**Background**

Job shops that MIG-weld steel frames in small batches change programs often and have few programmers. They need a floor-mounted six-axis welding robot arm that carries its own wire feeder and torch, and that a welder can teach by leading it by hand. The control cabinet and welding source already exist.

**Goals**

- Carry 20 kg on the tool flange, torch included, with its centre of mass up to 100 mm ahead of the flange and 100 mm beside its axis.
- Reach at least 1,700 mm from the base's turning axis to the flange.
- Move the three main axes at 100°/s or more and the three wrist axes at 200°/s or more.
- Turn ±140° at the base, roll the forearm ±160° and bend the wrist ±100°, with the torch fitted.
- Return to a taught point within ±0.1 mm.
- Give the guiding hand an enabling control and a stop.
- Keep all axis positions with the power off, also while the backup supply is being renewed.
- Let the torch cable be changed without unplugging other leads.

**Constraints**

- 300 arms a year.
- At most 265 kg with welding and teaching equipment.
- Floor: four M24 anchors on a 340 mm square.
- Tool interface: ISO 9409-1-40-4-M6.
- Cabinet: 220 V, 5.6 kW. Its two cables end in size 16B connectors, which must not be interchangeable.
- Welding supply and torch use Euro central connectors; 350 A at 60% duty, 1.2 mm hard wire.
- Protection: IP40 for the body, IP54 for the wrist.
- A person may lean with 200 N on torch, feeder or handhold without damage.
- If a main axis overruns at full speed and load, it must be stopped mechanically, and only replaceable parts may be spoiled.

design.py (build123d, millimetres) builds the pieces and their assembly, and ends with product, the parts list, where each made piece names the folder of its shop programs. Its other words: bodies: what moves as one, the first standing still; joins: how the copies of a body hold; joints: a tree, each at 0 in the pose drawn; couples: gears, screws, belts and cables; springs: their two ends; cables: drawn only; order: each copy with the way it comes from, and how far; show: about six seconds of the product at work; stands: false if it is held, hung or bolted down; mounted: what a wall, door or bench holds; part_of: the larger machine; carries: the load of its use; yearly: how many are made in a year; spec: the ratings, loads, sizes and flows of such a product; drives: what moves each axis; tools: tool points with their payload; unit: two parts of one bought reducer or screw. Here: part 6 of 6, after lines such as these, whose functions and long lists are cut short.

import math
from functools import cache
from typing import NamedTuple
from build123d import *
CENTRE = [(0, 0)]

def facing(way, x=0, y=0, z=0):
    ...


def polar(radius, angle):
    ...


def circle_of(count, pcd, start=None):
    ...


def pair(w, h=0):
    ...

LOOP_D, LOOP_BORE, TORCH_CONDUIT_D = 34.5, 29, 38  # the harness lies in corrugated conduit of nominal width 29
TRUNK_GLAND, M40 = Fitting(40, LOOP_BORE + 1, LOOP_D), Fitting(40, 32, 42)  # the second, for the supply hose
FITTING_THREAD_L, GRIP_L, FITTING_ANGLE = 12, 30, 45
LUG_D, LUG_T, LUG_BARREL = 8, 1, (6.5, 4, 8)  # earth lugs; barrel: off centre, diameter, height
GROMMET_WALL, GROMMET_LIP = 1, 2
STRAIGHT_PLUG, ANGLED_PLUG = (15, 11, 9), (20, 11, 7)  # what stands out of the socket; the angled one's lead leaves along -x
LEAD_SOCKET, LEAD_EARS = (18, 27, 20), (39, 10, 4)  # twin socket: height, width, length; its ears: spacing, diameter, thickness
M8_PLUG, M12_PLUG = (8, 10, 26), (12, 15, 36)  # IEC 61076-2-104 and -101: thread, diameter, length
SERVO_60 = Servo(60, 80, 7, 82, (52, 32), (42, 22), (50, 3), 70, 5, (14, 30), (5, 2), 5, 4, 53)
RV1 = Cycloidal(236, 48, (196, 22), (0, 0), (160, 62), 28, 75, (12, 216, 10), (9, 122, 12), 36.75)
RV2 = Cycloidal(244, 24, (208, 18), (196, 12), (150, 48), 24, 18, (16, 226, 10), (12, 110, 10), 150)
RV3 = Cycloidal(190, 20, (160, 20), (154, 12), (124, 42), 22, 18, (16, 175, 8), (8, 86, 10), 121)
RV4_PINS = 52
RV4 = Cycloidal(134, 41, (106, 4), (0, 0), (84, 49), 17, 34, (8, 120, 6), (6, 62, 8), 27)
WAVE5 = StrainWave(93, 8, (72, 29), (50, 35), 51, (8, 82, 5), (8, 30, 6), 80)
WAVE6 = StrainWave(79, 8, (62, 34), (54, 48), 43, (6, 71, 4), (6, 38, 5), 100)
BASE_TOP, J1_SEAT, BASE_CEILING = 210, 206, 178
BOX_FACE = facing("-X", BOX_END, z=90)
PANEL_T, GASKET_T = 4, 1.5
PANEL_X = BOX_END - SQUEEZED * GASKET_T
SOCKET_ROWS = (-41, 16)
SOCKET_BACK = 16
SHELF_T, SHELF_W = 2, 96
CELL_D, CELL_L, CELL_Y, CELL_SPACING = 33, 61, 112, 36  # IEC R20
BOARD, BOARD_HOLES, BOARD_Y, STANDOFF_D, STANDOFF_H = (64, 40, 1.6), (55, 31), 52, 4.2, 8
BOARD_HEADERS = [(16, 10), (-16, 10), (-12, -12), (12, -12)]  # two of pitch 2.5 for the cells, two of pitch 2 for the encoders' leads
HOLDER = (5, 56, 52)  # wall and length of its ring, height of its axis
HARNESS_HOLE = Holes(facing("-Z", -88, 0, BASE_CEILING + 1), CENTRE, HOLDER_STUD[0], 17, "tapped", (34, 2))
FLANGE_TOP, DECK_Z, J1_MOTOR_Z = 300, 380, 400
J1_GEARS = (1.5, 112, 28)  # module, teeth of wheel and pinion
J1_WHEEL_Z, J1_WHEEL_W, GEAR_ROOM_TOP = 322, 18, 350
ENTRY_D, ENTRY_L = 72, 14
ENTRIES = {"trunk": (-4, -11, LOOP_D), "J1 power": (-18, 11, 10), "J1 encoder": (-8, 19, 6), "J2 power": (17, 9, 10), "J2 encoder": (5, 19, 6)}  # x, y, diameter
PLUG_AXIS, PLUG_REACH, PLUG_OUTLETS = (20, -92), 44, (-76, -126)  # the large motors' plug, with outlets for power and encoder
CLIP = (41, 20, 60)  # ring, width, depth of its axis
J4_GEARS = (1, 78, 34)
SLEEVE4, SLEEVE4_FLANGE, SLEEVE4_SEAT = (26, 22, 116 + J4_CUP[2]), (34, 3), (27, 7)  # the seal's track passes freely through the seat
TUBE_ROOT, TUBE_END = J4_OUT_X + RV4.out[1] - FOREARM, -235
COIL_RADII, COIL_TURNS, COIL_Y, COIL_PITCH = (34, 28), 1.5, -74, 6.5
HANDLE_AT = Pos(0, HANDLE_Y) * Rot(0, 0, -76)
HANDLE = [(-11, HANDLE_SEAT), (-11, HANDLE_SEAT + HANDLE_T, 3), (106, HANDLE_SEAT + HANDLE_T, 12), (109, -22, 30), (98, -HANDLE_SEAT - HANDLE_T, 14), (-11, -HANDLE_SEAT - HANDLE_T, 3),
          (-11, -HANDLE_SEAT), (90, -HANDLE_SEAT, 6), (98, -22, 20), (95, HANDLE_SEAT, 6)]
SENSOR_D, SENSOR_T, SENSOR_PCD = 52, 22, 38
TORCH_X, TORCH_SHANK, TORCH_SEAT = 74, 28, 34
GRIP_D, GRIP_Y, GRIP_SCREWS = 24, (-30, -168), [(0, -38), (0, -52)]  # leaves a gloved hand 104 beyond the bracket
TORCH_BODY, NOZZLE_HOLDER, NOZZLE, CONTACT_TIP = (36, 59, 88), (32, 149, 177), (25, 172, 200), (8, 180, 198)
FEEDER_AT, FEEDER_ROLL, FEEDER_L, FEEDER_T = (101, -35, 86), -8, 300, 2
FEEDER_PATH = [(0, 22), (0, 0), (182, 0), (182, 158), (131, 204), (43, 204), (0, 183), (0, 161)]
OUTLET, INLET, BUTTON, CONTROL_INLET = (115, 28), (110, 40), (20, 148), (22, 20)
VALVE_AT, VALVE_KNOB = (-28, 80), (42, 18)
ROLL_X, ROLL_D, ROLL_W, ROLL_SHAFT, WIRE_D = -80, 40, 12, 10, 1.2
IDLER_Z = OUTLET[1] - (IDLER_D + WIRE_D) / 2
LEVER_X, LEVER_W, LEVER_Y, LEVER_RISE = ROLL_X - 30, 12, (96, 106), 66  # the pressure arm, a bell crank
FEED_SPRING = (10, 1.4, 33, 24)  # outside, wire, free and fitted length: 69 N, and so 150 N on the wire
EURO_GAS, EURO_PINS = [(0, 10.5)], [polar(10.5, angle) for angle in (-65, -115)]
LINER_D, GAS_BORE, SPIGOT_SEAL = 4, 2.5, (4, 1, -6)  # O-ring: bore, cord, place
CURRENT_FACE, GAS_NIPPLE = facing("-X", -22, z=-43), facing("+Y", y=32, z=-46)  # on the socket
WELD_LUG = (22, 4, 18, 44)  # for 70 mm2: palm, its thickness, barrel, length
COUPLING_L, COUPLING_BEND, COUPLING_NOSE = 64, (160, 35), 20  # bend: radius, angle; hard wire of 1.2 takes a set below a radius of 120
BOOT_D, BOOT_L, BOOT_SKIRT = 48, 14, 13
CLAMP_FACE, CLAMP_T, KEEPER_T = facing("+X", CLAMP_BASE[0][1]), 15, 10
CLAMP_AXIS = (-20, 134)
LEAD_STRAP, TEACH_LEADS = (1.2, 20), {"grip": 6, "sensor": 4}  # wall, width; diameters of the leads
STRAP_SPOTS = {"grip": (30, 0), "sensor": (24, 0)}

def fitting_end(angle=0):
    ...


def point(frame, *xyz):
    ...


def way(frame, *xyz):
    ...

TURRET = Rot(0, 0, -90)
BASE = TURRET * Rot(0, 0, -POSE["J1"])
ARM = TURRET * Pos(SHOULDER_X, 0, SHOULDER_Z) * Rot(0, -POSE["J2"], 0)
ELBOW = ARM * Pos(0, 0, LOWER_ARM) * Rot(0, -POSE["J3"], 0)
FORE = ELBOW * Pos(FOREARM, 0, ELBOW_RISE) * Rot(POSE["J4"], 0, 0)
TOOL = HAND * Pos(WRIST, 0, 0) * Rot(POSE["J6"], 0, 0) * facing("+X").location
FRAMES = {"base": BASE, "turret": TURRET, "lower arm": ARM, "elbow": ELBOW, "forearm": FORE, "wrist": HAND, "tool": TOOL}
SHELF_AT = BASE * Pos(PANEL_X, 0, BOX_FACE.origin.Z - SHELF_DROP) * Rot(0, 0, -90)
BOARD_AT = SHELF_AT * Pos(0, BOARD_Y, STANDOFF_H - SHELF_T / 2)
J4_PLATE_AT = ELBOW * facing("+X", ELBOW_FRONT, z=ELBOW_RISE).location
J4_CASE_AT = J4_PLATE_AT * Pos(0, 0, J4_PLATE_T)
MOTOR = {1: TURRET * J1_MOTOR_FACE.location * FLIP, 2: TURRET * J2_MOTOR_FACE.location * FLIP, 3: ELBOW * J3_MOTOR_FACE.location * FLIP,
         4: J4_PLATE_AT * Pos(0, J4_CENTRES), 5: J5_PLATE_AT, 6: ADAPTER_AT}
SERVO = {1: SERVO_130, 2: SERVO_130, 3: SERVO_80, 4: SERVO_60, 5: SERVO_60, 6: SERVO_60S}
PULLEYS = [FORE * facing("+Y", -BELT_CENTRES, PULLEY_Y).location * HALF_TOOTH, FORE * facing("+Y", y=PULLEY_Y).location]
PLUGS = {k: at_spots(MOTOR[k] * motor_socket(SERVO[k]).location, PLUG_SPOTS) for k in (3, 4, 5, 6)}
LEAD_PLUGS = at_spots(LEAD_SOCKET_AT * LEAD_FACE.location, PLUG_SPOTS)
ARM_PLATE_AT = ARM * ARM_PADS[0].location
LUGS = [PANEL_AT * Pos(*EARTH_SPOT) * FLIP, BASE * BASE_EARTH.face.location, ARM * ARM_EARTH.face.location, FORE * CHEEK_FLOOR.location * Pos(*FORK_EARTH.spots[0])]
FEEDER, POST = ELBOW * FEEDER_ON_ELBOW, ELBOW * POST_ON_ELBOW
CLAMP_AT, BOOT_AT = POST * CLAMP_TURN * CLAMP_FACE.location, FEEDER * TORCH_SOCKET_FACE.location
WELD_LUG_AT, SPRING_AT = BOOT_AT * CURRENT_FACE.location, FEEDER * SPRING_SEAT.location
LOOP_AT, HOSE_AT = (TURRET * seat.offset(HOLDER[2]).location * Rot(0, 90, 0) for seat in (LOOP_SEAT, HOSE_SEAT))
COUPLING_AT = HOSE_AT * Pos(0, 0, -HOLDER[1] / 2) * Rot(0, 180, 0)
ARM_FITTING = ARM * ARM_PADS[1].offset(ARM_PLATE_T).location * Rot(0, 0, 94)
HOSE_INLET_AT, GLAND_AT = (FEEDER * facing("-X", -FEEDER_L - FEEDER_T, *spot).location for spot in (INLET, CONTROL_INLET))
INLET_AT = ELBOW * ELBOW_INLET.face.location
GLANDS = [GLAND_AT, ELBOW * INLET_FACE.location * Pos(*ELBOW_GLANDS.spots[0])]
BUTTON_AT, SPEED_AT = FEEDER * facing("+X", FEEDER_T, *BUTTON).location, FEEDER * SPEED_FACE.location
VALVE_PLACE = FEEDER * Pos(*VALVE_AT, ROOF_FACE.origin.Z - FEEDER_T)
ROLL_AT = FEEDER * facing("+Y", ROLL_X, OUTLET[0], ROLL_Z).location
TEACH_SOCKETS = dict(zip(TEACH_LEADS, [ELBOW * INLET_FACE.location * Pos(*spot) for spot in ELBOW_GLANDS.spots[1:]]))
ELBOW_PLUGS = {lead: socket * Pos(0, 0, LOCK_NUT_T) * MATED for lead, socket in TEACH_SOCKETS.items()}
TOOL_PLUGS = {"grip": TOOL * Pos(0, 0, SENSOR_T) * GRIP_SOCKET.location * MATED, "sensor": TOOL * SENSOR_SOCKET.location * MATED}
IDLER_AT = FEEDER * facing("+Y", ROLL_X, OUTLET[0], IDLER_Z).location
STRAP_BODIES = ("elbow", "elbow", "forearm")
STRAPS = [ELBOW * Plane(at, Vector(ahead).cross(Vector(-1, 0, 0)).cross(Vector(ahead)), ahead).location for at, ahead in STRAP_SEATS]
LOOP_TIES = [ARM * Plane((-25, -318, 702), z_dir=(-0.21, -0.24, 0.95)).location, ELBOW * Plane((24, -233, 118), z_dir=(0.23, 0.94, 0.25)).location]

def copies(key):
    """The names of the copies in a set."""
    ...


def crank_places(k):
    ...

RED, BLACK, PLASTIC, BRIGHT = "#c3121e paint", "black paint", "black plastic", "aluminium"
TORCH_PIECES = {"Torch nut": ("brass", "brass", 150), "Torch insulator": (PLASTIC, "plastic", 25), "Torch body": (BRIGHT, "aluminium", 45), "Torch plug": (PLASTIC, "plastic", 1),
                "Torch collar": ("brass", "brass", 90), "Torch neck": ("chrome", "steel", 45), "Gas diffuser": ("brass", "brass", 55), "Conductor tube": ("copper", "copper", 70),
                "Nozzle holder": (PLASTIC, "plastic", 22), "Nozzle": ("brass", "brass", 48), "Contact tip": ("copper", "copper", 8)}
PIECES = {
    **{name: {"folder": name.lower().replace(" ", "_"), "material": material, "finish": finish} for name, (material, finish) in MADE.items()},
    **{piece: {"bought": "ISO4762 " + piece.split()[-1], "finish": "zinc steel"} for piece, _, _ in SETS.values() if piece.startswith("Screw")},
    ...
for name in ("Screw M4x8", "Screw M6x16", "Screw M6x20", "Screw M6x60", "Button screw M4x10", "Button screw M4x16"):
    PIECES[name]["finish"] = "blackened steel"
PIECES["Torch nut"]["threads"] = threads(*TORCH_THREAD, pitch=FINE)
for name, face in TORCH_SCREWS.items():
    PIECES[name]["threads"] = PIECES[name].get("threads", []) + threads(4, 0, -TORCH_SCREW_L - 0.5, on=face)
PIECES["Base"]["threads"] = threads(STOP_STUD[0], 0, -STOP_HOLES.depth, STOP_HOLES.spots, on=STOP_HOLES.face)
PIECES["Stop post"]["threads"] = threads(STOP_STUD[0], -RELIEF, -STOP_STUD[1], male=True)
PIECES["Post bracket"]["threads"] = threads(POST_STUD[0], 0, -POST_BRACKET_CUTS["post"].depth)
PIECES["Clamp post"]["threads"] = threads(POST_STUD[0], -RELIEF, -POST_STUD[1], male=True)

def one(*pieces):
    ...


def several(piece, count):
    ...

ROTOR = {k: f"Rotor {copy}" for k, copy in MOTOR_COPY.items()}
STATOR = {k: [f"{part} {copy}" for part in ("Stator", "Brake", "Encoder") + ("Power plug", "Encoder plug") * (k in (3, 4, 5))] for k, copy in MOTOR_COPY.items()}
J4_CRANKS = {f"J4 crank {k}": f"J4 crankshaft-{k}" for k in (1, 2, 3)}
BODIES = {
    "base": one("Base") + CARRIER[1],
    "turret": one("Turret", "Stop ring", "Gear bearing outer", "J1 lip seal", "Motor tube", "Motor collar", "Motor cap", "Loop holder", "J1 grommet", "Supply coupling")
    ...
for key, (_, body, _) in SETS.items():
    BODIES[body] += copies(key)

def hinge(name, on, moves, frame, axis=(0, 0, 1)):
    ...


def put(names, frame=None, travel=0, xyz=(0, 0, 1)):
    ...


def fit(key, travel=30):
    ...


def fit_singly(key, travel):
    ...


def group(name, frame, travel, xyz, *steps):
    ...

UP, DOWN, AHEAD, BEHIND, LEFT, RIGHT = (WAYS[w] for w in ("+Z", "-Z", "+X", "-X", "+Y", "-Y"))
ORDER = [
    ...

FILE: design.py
    *group("torch bracket", TOOL, 20, UP, put("Torch bracket-1"), fit("bracket dowel"), put(one("Teach grip", "Grip stop button"), TOOL, 10, DOWN), fit("grip")), fit("torch bracket"),
    put("Torch bush-1", TOOL, 15, DOWN), put("Torch bush-2", TOOL, 15), put("Torch cuff-1", TOOL, 40, DOWN), put(one(*TORCH_PIECES), TOOL, 20), fit("pinch"), *fit_singly("torch", 10),
    put(one("Grip plug", "Sensor plug M12"), INLET_AT, 10), put("Grip plug-2", TOOL_PLUGS["grip"], 10), put("Sensor plug M8-1", TOOL_PLUGS["sensor"], 10),
    {"put": several("Lead strap", len(STRAPS)) + several("Conduit tie", len(LOOP_TIES)), "in_place": "tied"},
]


# ---------------------------------------------------------------- cables
def on(body, xyz, heading=None, frame=None):
    """A point of a cable's way, in the frame of a body or of a unit on it."""
    frame = frame or FRAMES[body]
    return [body, point(frame, *xyz)] + ([way(frame, *heading)] if heading else [])


def cable(d, *through, finish="black rubber"):
    return {"d": d, "finish": finish, "through": list(through)}


def strand(through, across, up):
    """The way of one lead in a bundle, which keeps its place beside the bundle's centre line."""
    centres, side, points = [Vector(*p[1]) for p in through], Vector(1, 1, 1), []
    for k, (body, _, *heading) in enumerate(through):
        ahead = (Vector(*heading[0]) if heading else centres[min(k + 1, len(centres) - 1)] - centres[max(k - 1, 0)]).normalized()
        side = (side - ahead * side.dot(ahead)).normalized()
        points.append([body, list(centres[k] + side * across + ahead.cross(side) * up), *heading])
    return points


def via(body, *spots, frame=None):
    return [on(body, spot, frame=frame) for spot in spots]


def along(body, frame, *heights):
    """Points on the z axis of a fitting."""
    return [on(body, (0, 0, z), UP if heights[1] > heights[0] else DOWN, frame) for z in heights]


def through_j1(lead):
    """Through the holder under the base's ceiling, which grips the taped bundle, up the sleeve, where the leads lie loose and twist with J1, and out through the grommet."""
    x, y, _ = ENTRIES[lead]
    u, v, _ = (BASE.inverse() * TURRET * Pos(0.7 * x, 0.7 * y)).position
    start, _, z = HARNESS_HOLE.face.offset(HOLDER[2] + u).origin + Vector(HOLDER[1] / 2, 0)
    bend = u - start
    ahead, up = polar(bend, -45)
    return [on("base", (start - HOLDER[1], v, z), AHEAD), on("base", (start, v, z), AHEAD), on("base", (start + ahead, v, z + bend + up)), on("base", (u, v, z + bend), UP),
            on("turret", (x, y, J1_MOTOR_Z - ENTRY_L), UP), on("turret", (x, y, J1_MOTOR_Z + GROMMET_LIP), UP)]


def at_socket(row, y, heading=AHEAD, z=0):
    return on("base", (PANEL_X - PANEL_T + SOCKET_BACK, y, BOX_FACE.origin.Z - SOCKET_ROWS[row] + z), heading)


def from_socket(row, y, spread, onward):
    """With a loop of slack on the side of y, so that the connector plate can be drawn out with its cells."""
    loop = [(x, math.copysign(far, y), z) for x, far, z in ((-134, 37, 135), (spread - 99, 46 + spread, 130), (spread - 77, 56 + spread, 98), (spread - 91, 59 + spread, 59), (-140, 47, 50))]
    last, holder = Vector(loop[-1]), (BASE.inverse() * Pos(*onward[0][1])).position
    turn = last + (holder - last) * 0.6 + Vector(BEHIND) * (holder - last).length * 0.4
    return [at_socket(row, y), *via("base", *loop, tuple(turn)), *onward]


def at_lug(k, body, heading):
    return on(body, (LUG_BARREL[0], 0, LUG_BARREL[2]), heading, LUGS[k])


def at_plug(k, outlet):
    return on("turret", (PLUG_AXIS[0] - PLUG_REACH, PLUG_AXIS[1], PLUG_OUTLETS[outlet]), AHEAD, MOTOR[k])


def at_motor(k, j, body):
    """The power (j = 0) or encoder plug of a small motor."""
    if SERVO[k] is SERVO_60:
        return on(body, (-ANGLED_PLUG[0] / 2, 0, ANGLED_PLUG[2] / 2), AHEAD, PLUGS[k][j])
    return on(body, (0, 0, STRAIGHT_PLUG[2]), DOWN, PLUGS[k][j])


def at_lead_plug(j, heading=DOWN, x=0):
    return on("forearm", (x, 0, STRAIGHT_PLUG[2]), heading, LEAD_PLUGS[j])


def j6_coil(j):
    """From the twin socket round the J5 axis, and in through the middle of the coil and the trunnion."""
    turns = [k / 8 for k in range(round(8 * COIL_TURNS) + 1)]
    coil = [(x, COIL_Y - COIL_PITCH * turn, z) for turn in turns for x, z in [polar(COIL_RADII[j], 90 - 360 * turn)]]
    return [on("forearm", (0, 0, -LEAD_SOCKET[2]), DOWN, LEAD_PLUGS[j]), *via("forearm", *coil, *COIL_INWARD[j]), at_motor(6, j, "wrist")]


def back_out(lead, gland, end):
    """A half circle inside the elbow from the trunk's inlet to a gland or socket beside it."""
    through = along("elbow", gland, -FITTING_THREAD_L, end)
    start, chord = Vector(*lead[-1][1]), Vector(*through[0][1]) - Vector(*lead[-1][1])
    inward = Vector(*way(gland, *DOWN)) * chord.length
    return [["elbow", list(start + chord * (0.5 - x) + inward * y)] for x, y in (polar(0.5, 60), polar(0.5, 120))] + through


def teach_lead(lead, size, before, after):
    """From its plug on the elbow through the straps on the torch conduit to its plug on the tool."""
    straps = [on(body, (*STRAP_SPOTS[lead], 0), UP, strap) for body, strap in zip(STRAP_BODIES, STRAPS)]
    return cable(TEACH_LEADS[lead], on("elbow", (0, 0, M12_PLUG[2]), UP, ELBOW_PLUGS[lead]), *via("elbow", *before), *straps, *via("tool", *after), on("tool", (0, 0, size[2]), DOWN, TOOL_PLUGS[lead]))


def at_header(k, heading):
    return on("base", (*BOARD_HEADERS[k], BOARD[2]), heading, BOARD_AT)


ARM_GRIP, CLIP_AT = ARM_FITTING * fitting_end(FITTING_ANGLE).location, ARM_PLATE_AT * facing("+Y", z=-CLIP[2]).location
J2_LOOP = [*along("turret", LOOP_AT, -28, 28), *via("turret", (71, -233, 370), (103, -284, 411), (131, -293, 476)), *via("lower arm", (-29, -266, 2), (-21, -234, 56), (-18, -226, 114)),
           *along("lower arm", CLIP_AT, -10, 16)]
J3_LOOP = [on("lower arm", (0, 0, GRIP_L), UP, ARM_GRIP), on("lower arm", (0, 0, 0), UP, LOOP_TIES[0]), *via("elbow", (-6, -307, 66)), on("elbow", (0, 0, 0), UP, LOOP_TIES[1]),
           on("elbow", (0, 0, GRIP_L + 6), DOWN, INLET_AT)]
TO_ARM = [*through_j1("trunk"), *via("turret", (-23, -21, 478), (-81, -56, 515), (-141, -103, 482), (-142, -134, 406), (-89, -143, 358)), *J2_LOOP]
TRUNK = [*from_socket(0, -16, 0, TO_ARM), *via("lower arm", (-31, -211, 368), (-25, -193, 483), (-16, -186, 557), (-14, -196, 608)), *along("lower arm", ARM_FITTING, -10, 6),
         *J3_LOOP, *along("elbow", INLET_AT, 6, -FITTING_THREAD_L)]
LEAD = {name: strand(TRUNK, *spot) for name, spot in zip((6, 5, 3, 4, "teach", "feeder"), circle_of(5, 17, 36) + CENTRE)}
FOREARM_WAY = [*via("elbow", (36, -34, 125), (70, -15, 104)), *along("elbow", J4_PLATE_AT, -12, SLEEVE4[2]), on("forearm", (TUBE_END - 10, 0, 0), AHEAD)]
HYBRID = {3: [*LEAD[3], *via("elbow", (-5, -23, 118), (-31, 5, 79), (-54, 33, 42)), on("elbow", (-74, 72, 7), (0, 0.95, -0.3))], 4: LEAD[4],
          5: [*LEAD[5], *strand(FOREARM_WAY, 5, 0)], 6: [*LEAD[6], *strand(FOREARM_WAY, -5, 0)]}
HYBRID_D, TAIL_D = {3: 10, 4: 9, 5: 9, 6: 9}, 5
J5_TAILS = [[(-211, -11, z / 2), (-189, -33, z), (-184, -58, z)] for z in (4, -4)]
J6_TAILS = [[(-207, -12, 6), (-182, -32, 15), (-162, -52, 23), (-136, -65, 24)], [(-205, -9, 10), (-183, -34, 20), (-166, -60, 23), (-139, -73, 18)]]
COIL_INWARD = [[(-16, -85, -17), (-12, -76, 1), (-4, -62, 6), (-3, -48, 7)], [(-13, -80, -19), (-13, -72, -4), (-4, -60, 1), (1, -48, -2)]]
SUPPLY_HOSE = [on("turret", (0, 0, -COUPLING_L), DOWN, COUPLING_AT), *via("turret", (-184, -68, 720), (-176, -26, 980)),
               *via("elbow", (20, 125, 1345), frame=TURRET), on("elbow", (0, 0, GRIP_L + 6), DOWN, HOSE_INLET_AT)]  # its bow behind the arm
SUPPLY = [*SUPPLY_HOSE, *along("elbow", HOSE_INLET_AT, 6, -FITTING_THREAD_L)]
# With this torch fitted, the cell's programs keep J4 and J6 within what its conduit allows; the axes' own ranges are for other tools.
TORCH_LOOP = [*[on(body, (0, 0, 0), UP, strap) for body, strap in zip(STRAP_BODIES, STRAPS)], *via("wrist", (931, -59, 57), (938, 6, 45), frame=ELBOW), *via("tool", (903, 52, 7), frame=ELBOW)]
TORCH_CONDUIT = [on("elbow", (0, 0, BOOT_L), UP, BOOT_AT), *via("elbow", (185, 77, 253), (238, 62, 238)), *along("elbow", CLAMP_AT * Pos(*CLAMP_AXIS), -KEEPER_T / 2, CLAMP_T),
                 *via("elbow", (393, 0, 223), (455, -66, 221), (521, -134, 208)), *TORCH_LOOP, on("tool", (TORCH_X, 0, -4), UP)]
DRIVE_PLUG, EARTH = (-236, 147, 100), "#7fae2a plastic"
CABLES = [
    # conduits: torch cable, from the J1 grommet into the lower arm, loop at J3, supply hose
    cable(TORCH_CONDUIT_D, *TORCH_CONDUIT, finish=PLASTIC),
    cable(LOOP_D, *TO_ARM[4:], finish=PLASTIC),
    cable(LOOP_D, *J3_LOOP, finish=PLASTIC),
    cable(M40.conduit, *SUPPLY_HOSE, finish="#26261c plastic"),
    # J1 and J2 motors: power with brake, and encoder; all leads of the harness have a spatter-proof polyurethane sheath
    cable(10, *from_socket(0, 14, 0, through_j1("J1 power")), *via("turret", (-32, 1, 436), (-59, -18, 453), (-89, -28, 469)), at_plug(1, 0)),
    cable(6, *from_socket(1, 4, 10, through_j1("J1 encoder")), *via("turret", (-16, 6, 480), (-50, -20, 524), (-94, -32, 528)), at_plug(1, 1)),
    cable(10, *from_socket(0, -30, 14, through_j1("J2 power")), *via("turret", (34, 23, 439), (83, 64, 429)), at_plug(2, 0)),
    cable(6, *from_socket(1, 26, 18, through_j1("J2 encoder")), *via("turret", (16, 50, 456), (62, 130, 425)), at_plug(2, 1)),
    # J3 to J6 motors: each a hybrid lead for power and brake with screened encoder pairs, which come over from the lower socket.
    # With the leads of feeder and teaching kit they fill half of the conduit. Where a sheath ends, power and encoder go on in two braided sleeves to their plugs.
    # The harness is made and tested on the bench: these plugs, one behind the other, pass J1's sleeve, the open glands and J4's sleeve beside the other leads.
    cable(10, at_socket(1, 32), *via("base", (-175, 26, 82), (-164, 8, 102), (-175, -10, 123)), at_socket(0, -16, BEHIND)),
    *[cable(HYBRID_D[k], *lead) for k, lead in HYBRID.items()],
    *[cable(TAIL_D + (k == 3 and j == 0), HYBRID[k][-1], at_motor(k, j, "elbow")) for k in (3, 4) for j in (0, 1)],
    *[cable(TAIL_D, HYBRID[5][-1], *via("forearm", *tail), at_motor(5, j, "forearm")) for j, tail in enumerate(J5_TAILS)],
    *[cable(TAIL_D, HYBRID[6][-1], *via("forearm", *tail), at_lead_plug(j)) for j, tail in enumerate(J6_TAILS)],
    *[cable(TAIL_D, *j6_coil(j)) for j in (0, 1)],
    # feeder's control lead, and from the drive's plug to valve, button and speed knob
    cable(6, *LEAD["feeder"], *back_out(LEAD["feeder"], GLANDS[1], 22), *via("elbow", (-107, -120, 158), (-172, -75, 167), (-226, -48, 179), (-244, -20, 205)),
          *along("elbow", GLAND_AT, 22, -8), *via("elbow", (-258, 61, 45), (-272, 108, 75), frame=FEEDER), on("elbow", DRIVE_PLUG, AHEAD, FEEDER)),
    cable(3, on("elbow", (-80, 160, 112), UP, FEEDER), *via("elbow", (-74, 116, 152), frame=FEEDER), on("elbow", (VALVE_AT[0] - 14, VALVE_AT[1], 158), AHEAD, FEEDER)),
    cable(3, on("elbow", (-90, 160, 112), UP, FEEDER), *via("elbow", (-86, 120, 140), (-62, 40, 146), frame=FEEDER), on("elbow", (0, 0, -20), UP, BUTTON_AT)),
    cable(3, on("elbow", (-80, 160, 30), DOWN, FEEDER), *via("elbow", (-68, 148, 18), (-46, 148, 19), frame=FEEDER), on("elbow", (0, 0, -18), UP, SPEED_AT)),
    # teaching kit: its cores part inside the elbow for two sockets; from there grip and sensor each have a screened lead, strapped outside the torch conduit
    cable(7, *LEAD["teach"]),
    *[cable(4, LEAD["teach"][-1], *back_out(LEAD["teach"], socket, -8)) for socket in TEACH_SOCKETS.values()],
    teach_lead("grip", M12_PLUG, [(90, -152, 157), (160, -140, 155), (285, -77, 153), (393, -25, 154), (451, -42, 131), (509, -120, 126)], [(-91, 24, -105), (-67, 22, -96), (-53, -1, -98), (-50, -33, -102), (-18, -55, -87)]),
    teach_lead("sensor", M8_PLUG, [(189, -180, 145), (450, -193, 165)], [(-91, 20, -104), (-60, 12, -98), (-50, -27, -97), (-16, -66, -89), (20, -78, -45)]),
    # welding current (70 mm2) to the lug on the torch socket, wire in its liner, and gas through the valve to the socket's nipple
    cable(16, *strand(SUPPLY, -5, 0), *via("elbow", (-170, 84, 30), frame=FEEDER), on("elbow", (0, WELD_LUG[3], WELD_LUG[2] / 2 + 0.5), RIGHT, WELD_LUG_AT)),
    cable(LINER_D, *strand(SUPPLY, 5, -5), on("elbow", (-136, *OUTLET), AHEAD, FEEDER), finish="white plastic"),
    cable(WIRE_D, on("elbow", (-136, *OUTLET), frame=FEEDER), on("elbow", (0, 0, BOOT_L), frame=BOOT_AT), finish="copper"),
    cable(6, *strand(SUPPLY, 7, 2), *via("elbow", (-230, 96, 66), (-110, 40, 150), (-50, 26, 178), frame=FEEDER), on("elbow", (0, -24, -14), LEFT, VALVE_PLACE), finish="blue plastic"),
    cable(6, on("elbow", (0, 24, -14), LEFT, VALVE_PLACE), *via("elbow", (VALVE_AT[0], 126, 166), (VALVE_AT[0], 116, 112), frame=FEEDER), on("elbow", (0, 0, 0), DOWN, BOOT_AT * GAS_NIPPLE.location),
          finish="blue plastic"),
    # cells to the battery board, and the board to the encoders' pins of the lower socket
    *[cable(2.5, on("base", (x, CELL_Y - CELL_L / 2, (SHELF_T + CELL_D) / 2), RIGHT, SHELF_AT), at_header(k, DOWN), finish="red plastic") for k, (x, _) in enumerate(pair(CELL_SPACING))],
    *[cable(2.5, at_header(k, UP), at_socket(1, -BOARD_HEADERS[k][0], BEHIND), finish="red plastic") for k in (2, 3)],
    # earth, from the upper socket to the connector plate, the base and the lower arm, and from the J5 lead to the fork; the other links have it from motors on bare faces
    cable(3, at_socket(0, 38, z=-6), *via("base", (-186, 41, 110)), at_lug(0, "base", DOWN), finish=EARTH),
    cable(3, at_socket(0, 34), *via("base", (-130, 50, 100), (-70, 92, 40), (-10, 96, 50), (-40, 70, 110)), at_lug(1, "base", DOWN), finish=EARTH),
    cable(3, *from_socket(0, 38, -8, strand(TO_ARM, 8, 0)), *via("lower arm", (-14, -209, 220), (-3, -191, 214), (-1, -186, 180), (4, -173, 75)), at_lug(2, "lower arm", DOWN), finish=EARTH),
    cable(3, HYBRID[5][-1], *via("forearm", (-209, -9, -7), (-179, -33, -18), (-147, -57, -25), (-111, -74, -28), (-77, -86, -31)), at_lug(3, "forearm", DOWN), finish=EARTH),
]

product = {
    "name": "Six-axis welding robot, 20 kg",
    "yearly": 300,
    "pieces": PIECES,
    "bodies": BODIES,
    "joins": [
        ["Feeder front-1", "Feeder shell-1", "weld"], ["Feeder back-1", "Feeder shell-1", "weld"],
        *[[nut, "Feeder shell-1", "press"] for nut in copies("floor nuts") + copies("door nuts") + copies("roof nuts")],
        ["Door pane-1", "Feeder door-1", "glue"], ["Supply coupling-1", "Conduit holder-2", "clamp"],
        *[[pin, piece, "press"] for key, piece in (("standoffs", "Battery bracket-1"), ("bracket nuts", "Battery bracket-1"), ("J1 dowel", "Base-1"), ("arm dowels", "Lower arm-1"),
                                                   ("head dowels", "Elbow housing-1"), ("fork dowel", "Fork-1"), ("front nuts", "Feeder front-1"), ("J1 case dowel", "Turret-1"),
                                                   ("J2 case dowel", "Turret-1"), ("J3 case dowel", "Elbow housing-1"), ("J4 dowel", "J4 gear case-1"), ("J4 case dowel", "Forearm tube-1"),
                                                   ("J5 case dowel", "Fork-1"), ("J5 dowel", "Wrist body-1"), ("J6 case dowel", "J6 adapter-1"),
                                                   ("nose dowels", "Wrist body-1"), ("output dowel", "Tool flange-1"), ("tool dowel", "Tool flange-1"),
                                                   ("bracket dowel", "Torch bracket-1")) for pin in copies(key)],
        ["Stop sleeve-1", "Stop post-1", "press"],
        *[[tie, piece, "tie"] for tie in several("Cable tie", 2) for piece in several("Cell", 2) + one("Battery bracket")],
        ["J1 lip seal-1", "Turret-1", "press"], ["Gear bearing inner-1", "J1 centre gear-1", "press"], *[[inner, "J4 centre gear-1", "press"] for inner in several("J4 gear bearing inner", 2)],
        ["J4 sleeve-1", "J4 motor plate-1", "press"], ["Wrist bearing inner-1", "Trunnion-1", "press"],
        ["Wrist grommet-1", "Trunnion-1", "press"], ["J1 grommet-1", "Turret-1", "press"],
        ["Pulley flange-1", "Pulley-1", "press"], ["J4 lip seal-1", "J4 seal cap-1", "press"], *[[bush, "Torch bracket-1", "clamp"] for bush in several("Torch bush", 2)],
    ],
    "joints": [
        hinge("J1", "base", "turret", TURRET * Pos(0, 0, J1_SEAT)),
        hinge("J2", "turret", "lower arm", ARM, RIGHT),
        hinge("J3", "lower arm", "elbow", ELBOW, RIGHT),
        hinge("J4", "elbow", "forearm", FORE * Pos(TUBE_ROOT, 0, 0), AHEAD),
        hinge("J5", "forearm", "wrist", FORE, RIGHT),
        hinge("J6", "wrist", "tool", TOOL),
        hinge("J1 centre gear", "turret", "J1 centre gear", TURRET * Pos(0, 0, J1_WHEEL_Z)),
        hinge("J1 rotor", "turret", "J1 rotor", MOTOR[1], DOWN),
        hinge("J2 rotor", "turret", "J2 rotor", MOTOR[2]),
        hinge("J3 rotor", "elbow", "J3 rotor", MOTOR[3]),
        *[hinge(crank, "elbow", crank, place, DOWN) for crank, place in zip(J4_CRANKS, crank_places(4))],
        hinge("J4 centre gear", "elbow", "J4 centre gear", J4_CASE_AT),
        hinge("J4 rotor", "elbow", "J4 rotor", MOTOR[4]),
        hinge("J5 input", "forearm", "J5 input", PULLEYS[1]),
        hinge("J5 rotor", "forearm", "J5 rotor", MOTOR[5]),
        hinge("J6 rotor", "wrist", "J6 rotor", MOTOR[6]),
        hinge("wire feed", "elbow", "feed roll", ROLL_AT, DOWN),
        {**hinge("pressure arm", "elbow", "pressure arm", FEEDER * Pos(LEVER_X, sum(LEVER_Y) / 2, IDLER_Z), LEFT), "range": [0, 4]},  # pushed open to thread the wire
        hinge("pressure roll", "pressure arm", "pressure roll", IDLER_AT),
    ],
    "springs": [{"copy": "Pressure spring-1", "from": ["elbow", point(SPRING_AT, 0, 0, FEED_SPRING[3])], "to": ["pressure arm", point(SPRING_AT)]}],

    "couples": [
        {"follows": "J1 centre gear", "drive": "J1", "ratio": -RV1.ratio, "between": one("J1 centre gear", "J1 carrier"), "unit": True},
        {"follows": "J1 rotor", "drive": "J1 centre gear", "ratio": -J1_GEARS[1] / J1_GEARS[2], "between": one("J1 pinion", "J1 centre gear")},
        {"follows": "J2 rotor", "drive": "J2", "ratio": RV2.ratio, "between": one("J2 input gear", "J2 carrier"), "unit": True},
        {"follows": "J3 rotor", "drive": "J3", "ratio": -RV3.ratio, "between": one("J3 input gear", "J3 carrier"), "unit": True},
        *[{"follows": crank, "drive": "J4", "ratio": RV4_PINS, "between": [copy, "J4 main bearing-1"], "unit": True} for crank, copy in J4_CRANKS.items()],
        {"follows": "J4 centre gear", "drive": "J4 crank 1", "ratio": (1 - RV4.ratio) / RV4_PINS, "between": one("J4 centre gear", "J4 crankshaft"), "unit": True},
        {"follows": "J4 rotor", "drive": "J4 centre gear", "ratio": -J4_GEARS[1] / J4_GEARS[2], "between": one("J4 pinion", "J4 centre gear")},
        {"follows": "J5 input", "drive": "J5", "ratio": WAVE5.ratio, "between": one("J5 wave generator", "J5 flexspline"), "unit": True},
        {"follows": "J5 rotor", "drive": "J5 input", "between": ["Pulley-1", "Pulley-2"], "belt": "Belt-1"},
        {"follows": "J6 rotor", "drive": "J6", "ratio": -WAVE6.ratio, "between": one("J6 wave generator", "J6 flexspline"), "unit": True},
    ],
    # Rated: the motor's torque x the ratio x 0.85 (cycloidal) or 0.8 (strain wave), or what the reducer bears as its average torque, if that is less.
    "drives": [
        *[{"joint": f"J{k}", "by": [STATOR[k][0], ROTOR[k]], "rated": rated, "peak": peak, "speed": speed, "brake": True}
          for k, rated, peak, speed in ((1, 980, 2450, 110), (2, 1078, 2690, 118), (3, 411, 1029, 134), (4, 64, 193, 273), (5, 61, 96, 240), (6, 51.2, 70, 375))],
        {"joint": "wire feed", "by": one("Wire drive", "Feed roll"), "rated": 2, "peak": 4, "speed": 1000},
    ],
    "tools": [{"on": "Tool flange-1", "at": point(TOOL), "payload_kg": 20}],
    # Rails, all from the cabinet (220 V, 6.2 kVA) unless named otherwise; the cabinet, with the fuses and overload trips, and the welding source are left out.
    #   Motor power, 3 x 220 V from servo drivers 1 to 6, upper socket: J1, J2 10 A (30 peak, 2.5 mm2, the 40 A pins); J3 5 A (15, 1 mm2, two 10 A pins a phase);
    #   J4, J5 2.8 A (8.4); J6 1.6 A (4.8, 0.5 mm2). Every motor has plugs for power and encoder; J6's coil parts from the harness under the fork's right cover.
    #   Brakes, 24 V 3.5 A from outputs 1 to 6 of the brake relay board, upper socket, in each motor's power lead.
    #   Earth, upper socket: a core to each motor, and leads to screws on the connector plate, the base, the lower arm and the fork.
    #   Encoders, 5 V 1.2 A and RS-485 from drivers 1 to 6, lower socket; 3.6 V 0.5 mA from the two cells through the battery board.
    #   Force sensor and the grip's buttons, 24 V 0.3 A and RS-485 to the controller, lower socket, by a lead through the arm to two sockets on the elbow, and two plugged leads from there.
    #   The grip's stop button and enabling switch, two channels each, 24 V 50 mA to the cabinet's safety relay, lower socket, by cores of their own in the grip's lead.
    #   Feed motor, gas valve, inching button and speed knob, 24 V 3 A from the welding source through two contacts of the safety relay, lower socket, by the control lead.
    #   Welding current, 350 A at 60% duty in 70 mm2: supply coupling, lug, torch socket, Euro plug, torch conduit and torch, apart from all other leads.
    #   The coupling's elbow, the feed plate and the two torch bushes insulate it from the arm.
    #   The stop buttons on cabinet, pendant and grip, and in drag teaching the enabling switch, drop the safety relay. It opens, in two channels, the drivers' contactor,
    #   the brake relays, the feeder's 24 V and the welding source's enable input, so that arm, wire, gas and arc all stop. The arm has no fan.
    "cables": CABLES,
    "order": ORDER,
    "show": [
        {"move": {"J1": -78, "J2": 24, "J3": -12, "J4": 25, "J5": 40, "J6": 35}, "seconds": 1.3},
        {"move": {"J1": -20, "J2": -6, "J3": -16, "J4": 4, "J5": 24, "J6": 10}, "seconds": 1.1},
        {"move": {"J1": 0, "J2": 1, "J3": -27, "J4": 4, "J5": 28, "J6": 20, "wire feed": 720}, "seconds": 1.1, "steady": True},
        {"move": {"J1": 20, "J2": -6, "J3": -16, "J4": 4, "J5": 24, "J6": 30, "wire feed": 1440}, "seconds": 1.1, "steady": True},
        {"move": {"J1": 80, "J2": 32, "J3": -6, "J4": -30, "J5": 55, "J6": 45}, "seconds": 1.1},
        {"move": {"J1": 0, "J2": 0, "J3": 0, "J4": 0, "J5": 0, "J6": 0}, "seconds": 1.3},
    ],
    "carries": [{"on": ["Tool flange-1"], "newtons": 200}],
    "stands": False,
    "mounted": ["Base-1"],
    "part_of": "welding cell",
    "spec": {
        "grams": 238000,  # 230 kg, and an estimated 8 kg of welding and teaching kit
        "ip": 40,  # of the body; the wrist, with its gaskets, is built for IP54
        "volts": 220, "watts": 5600, "mates": [["Tool flange-1", "PCD 40"]],
        "loads": [  # a hand that drags or leans
            {"on": "Drag handle-1", "newtons": 200, "way": way(FORE, *AHEAD), "at": point(FORE * HANDLE_AT, 0, HANDLE[2][0], 0)},
            {"on": "Teach grip-1", "newtons": 200, "way": way(TOOL), "at": point(TOOL, 0, sum(GRIP_Y) / 2, SENSOR_T / 2)},
            {"on": "Nozzle-1", "newtons": 200, "way": way(TOOL, *AHEAD), "at": point(TOOL, TORCH_X, 0, NOZZLE[1])},
            {"on": "Feeder shell-1", "newtons": 200, "way": way(FEEDER, *LEFT), "at": point(FEEDER, -FEEDER_L / 2, *FEEDER_PATH[-2])},
        ],
        "flows": [{"of": "argon with 18% CO2", "bar": 0.1, "in": start, "out": end, "bore": 2} for start, end in (  # through the Euro connector, and through the torch
            (point(BOOT_AT * GAS_NIPPLE.location, 0, 0, -2), point(BOOT_AT, *EURO_GAS[0], BOOT_L - 2)),
            (point(TOOL, TORCH_X, 0, 0), point(TOOL, TORCH_X, NOZZLE[0] / 4, NOZZLE[2] - 5)))],
    },
}
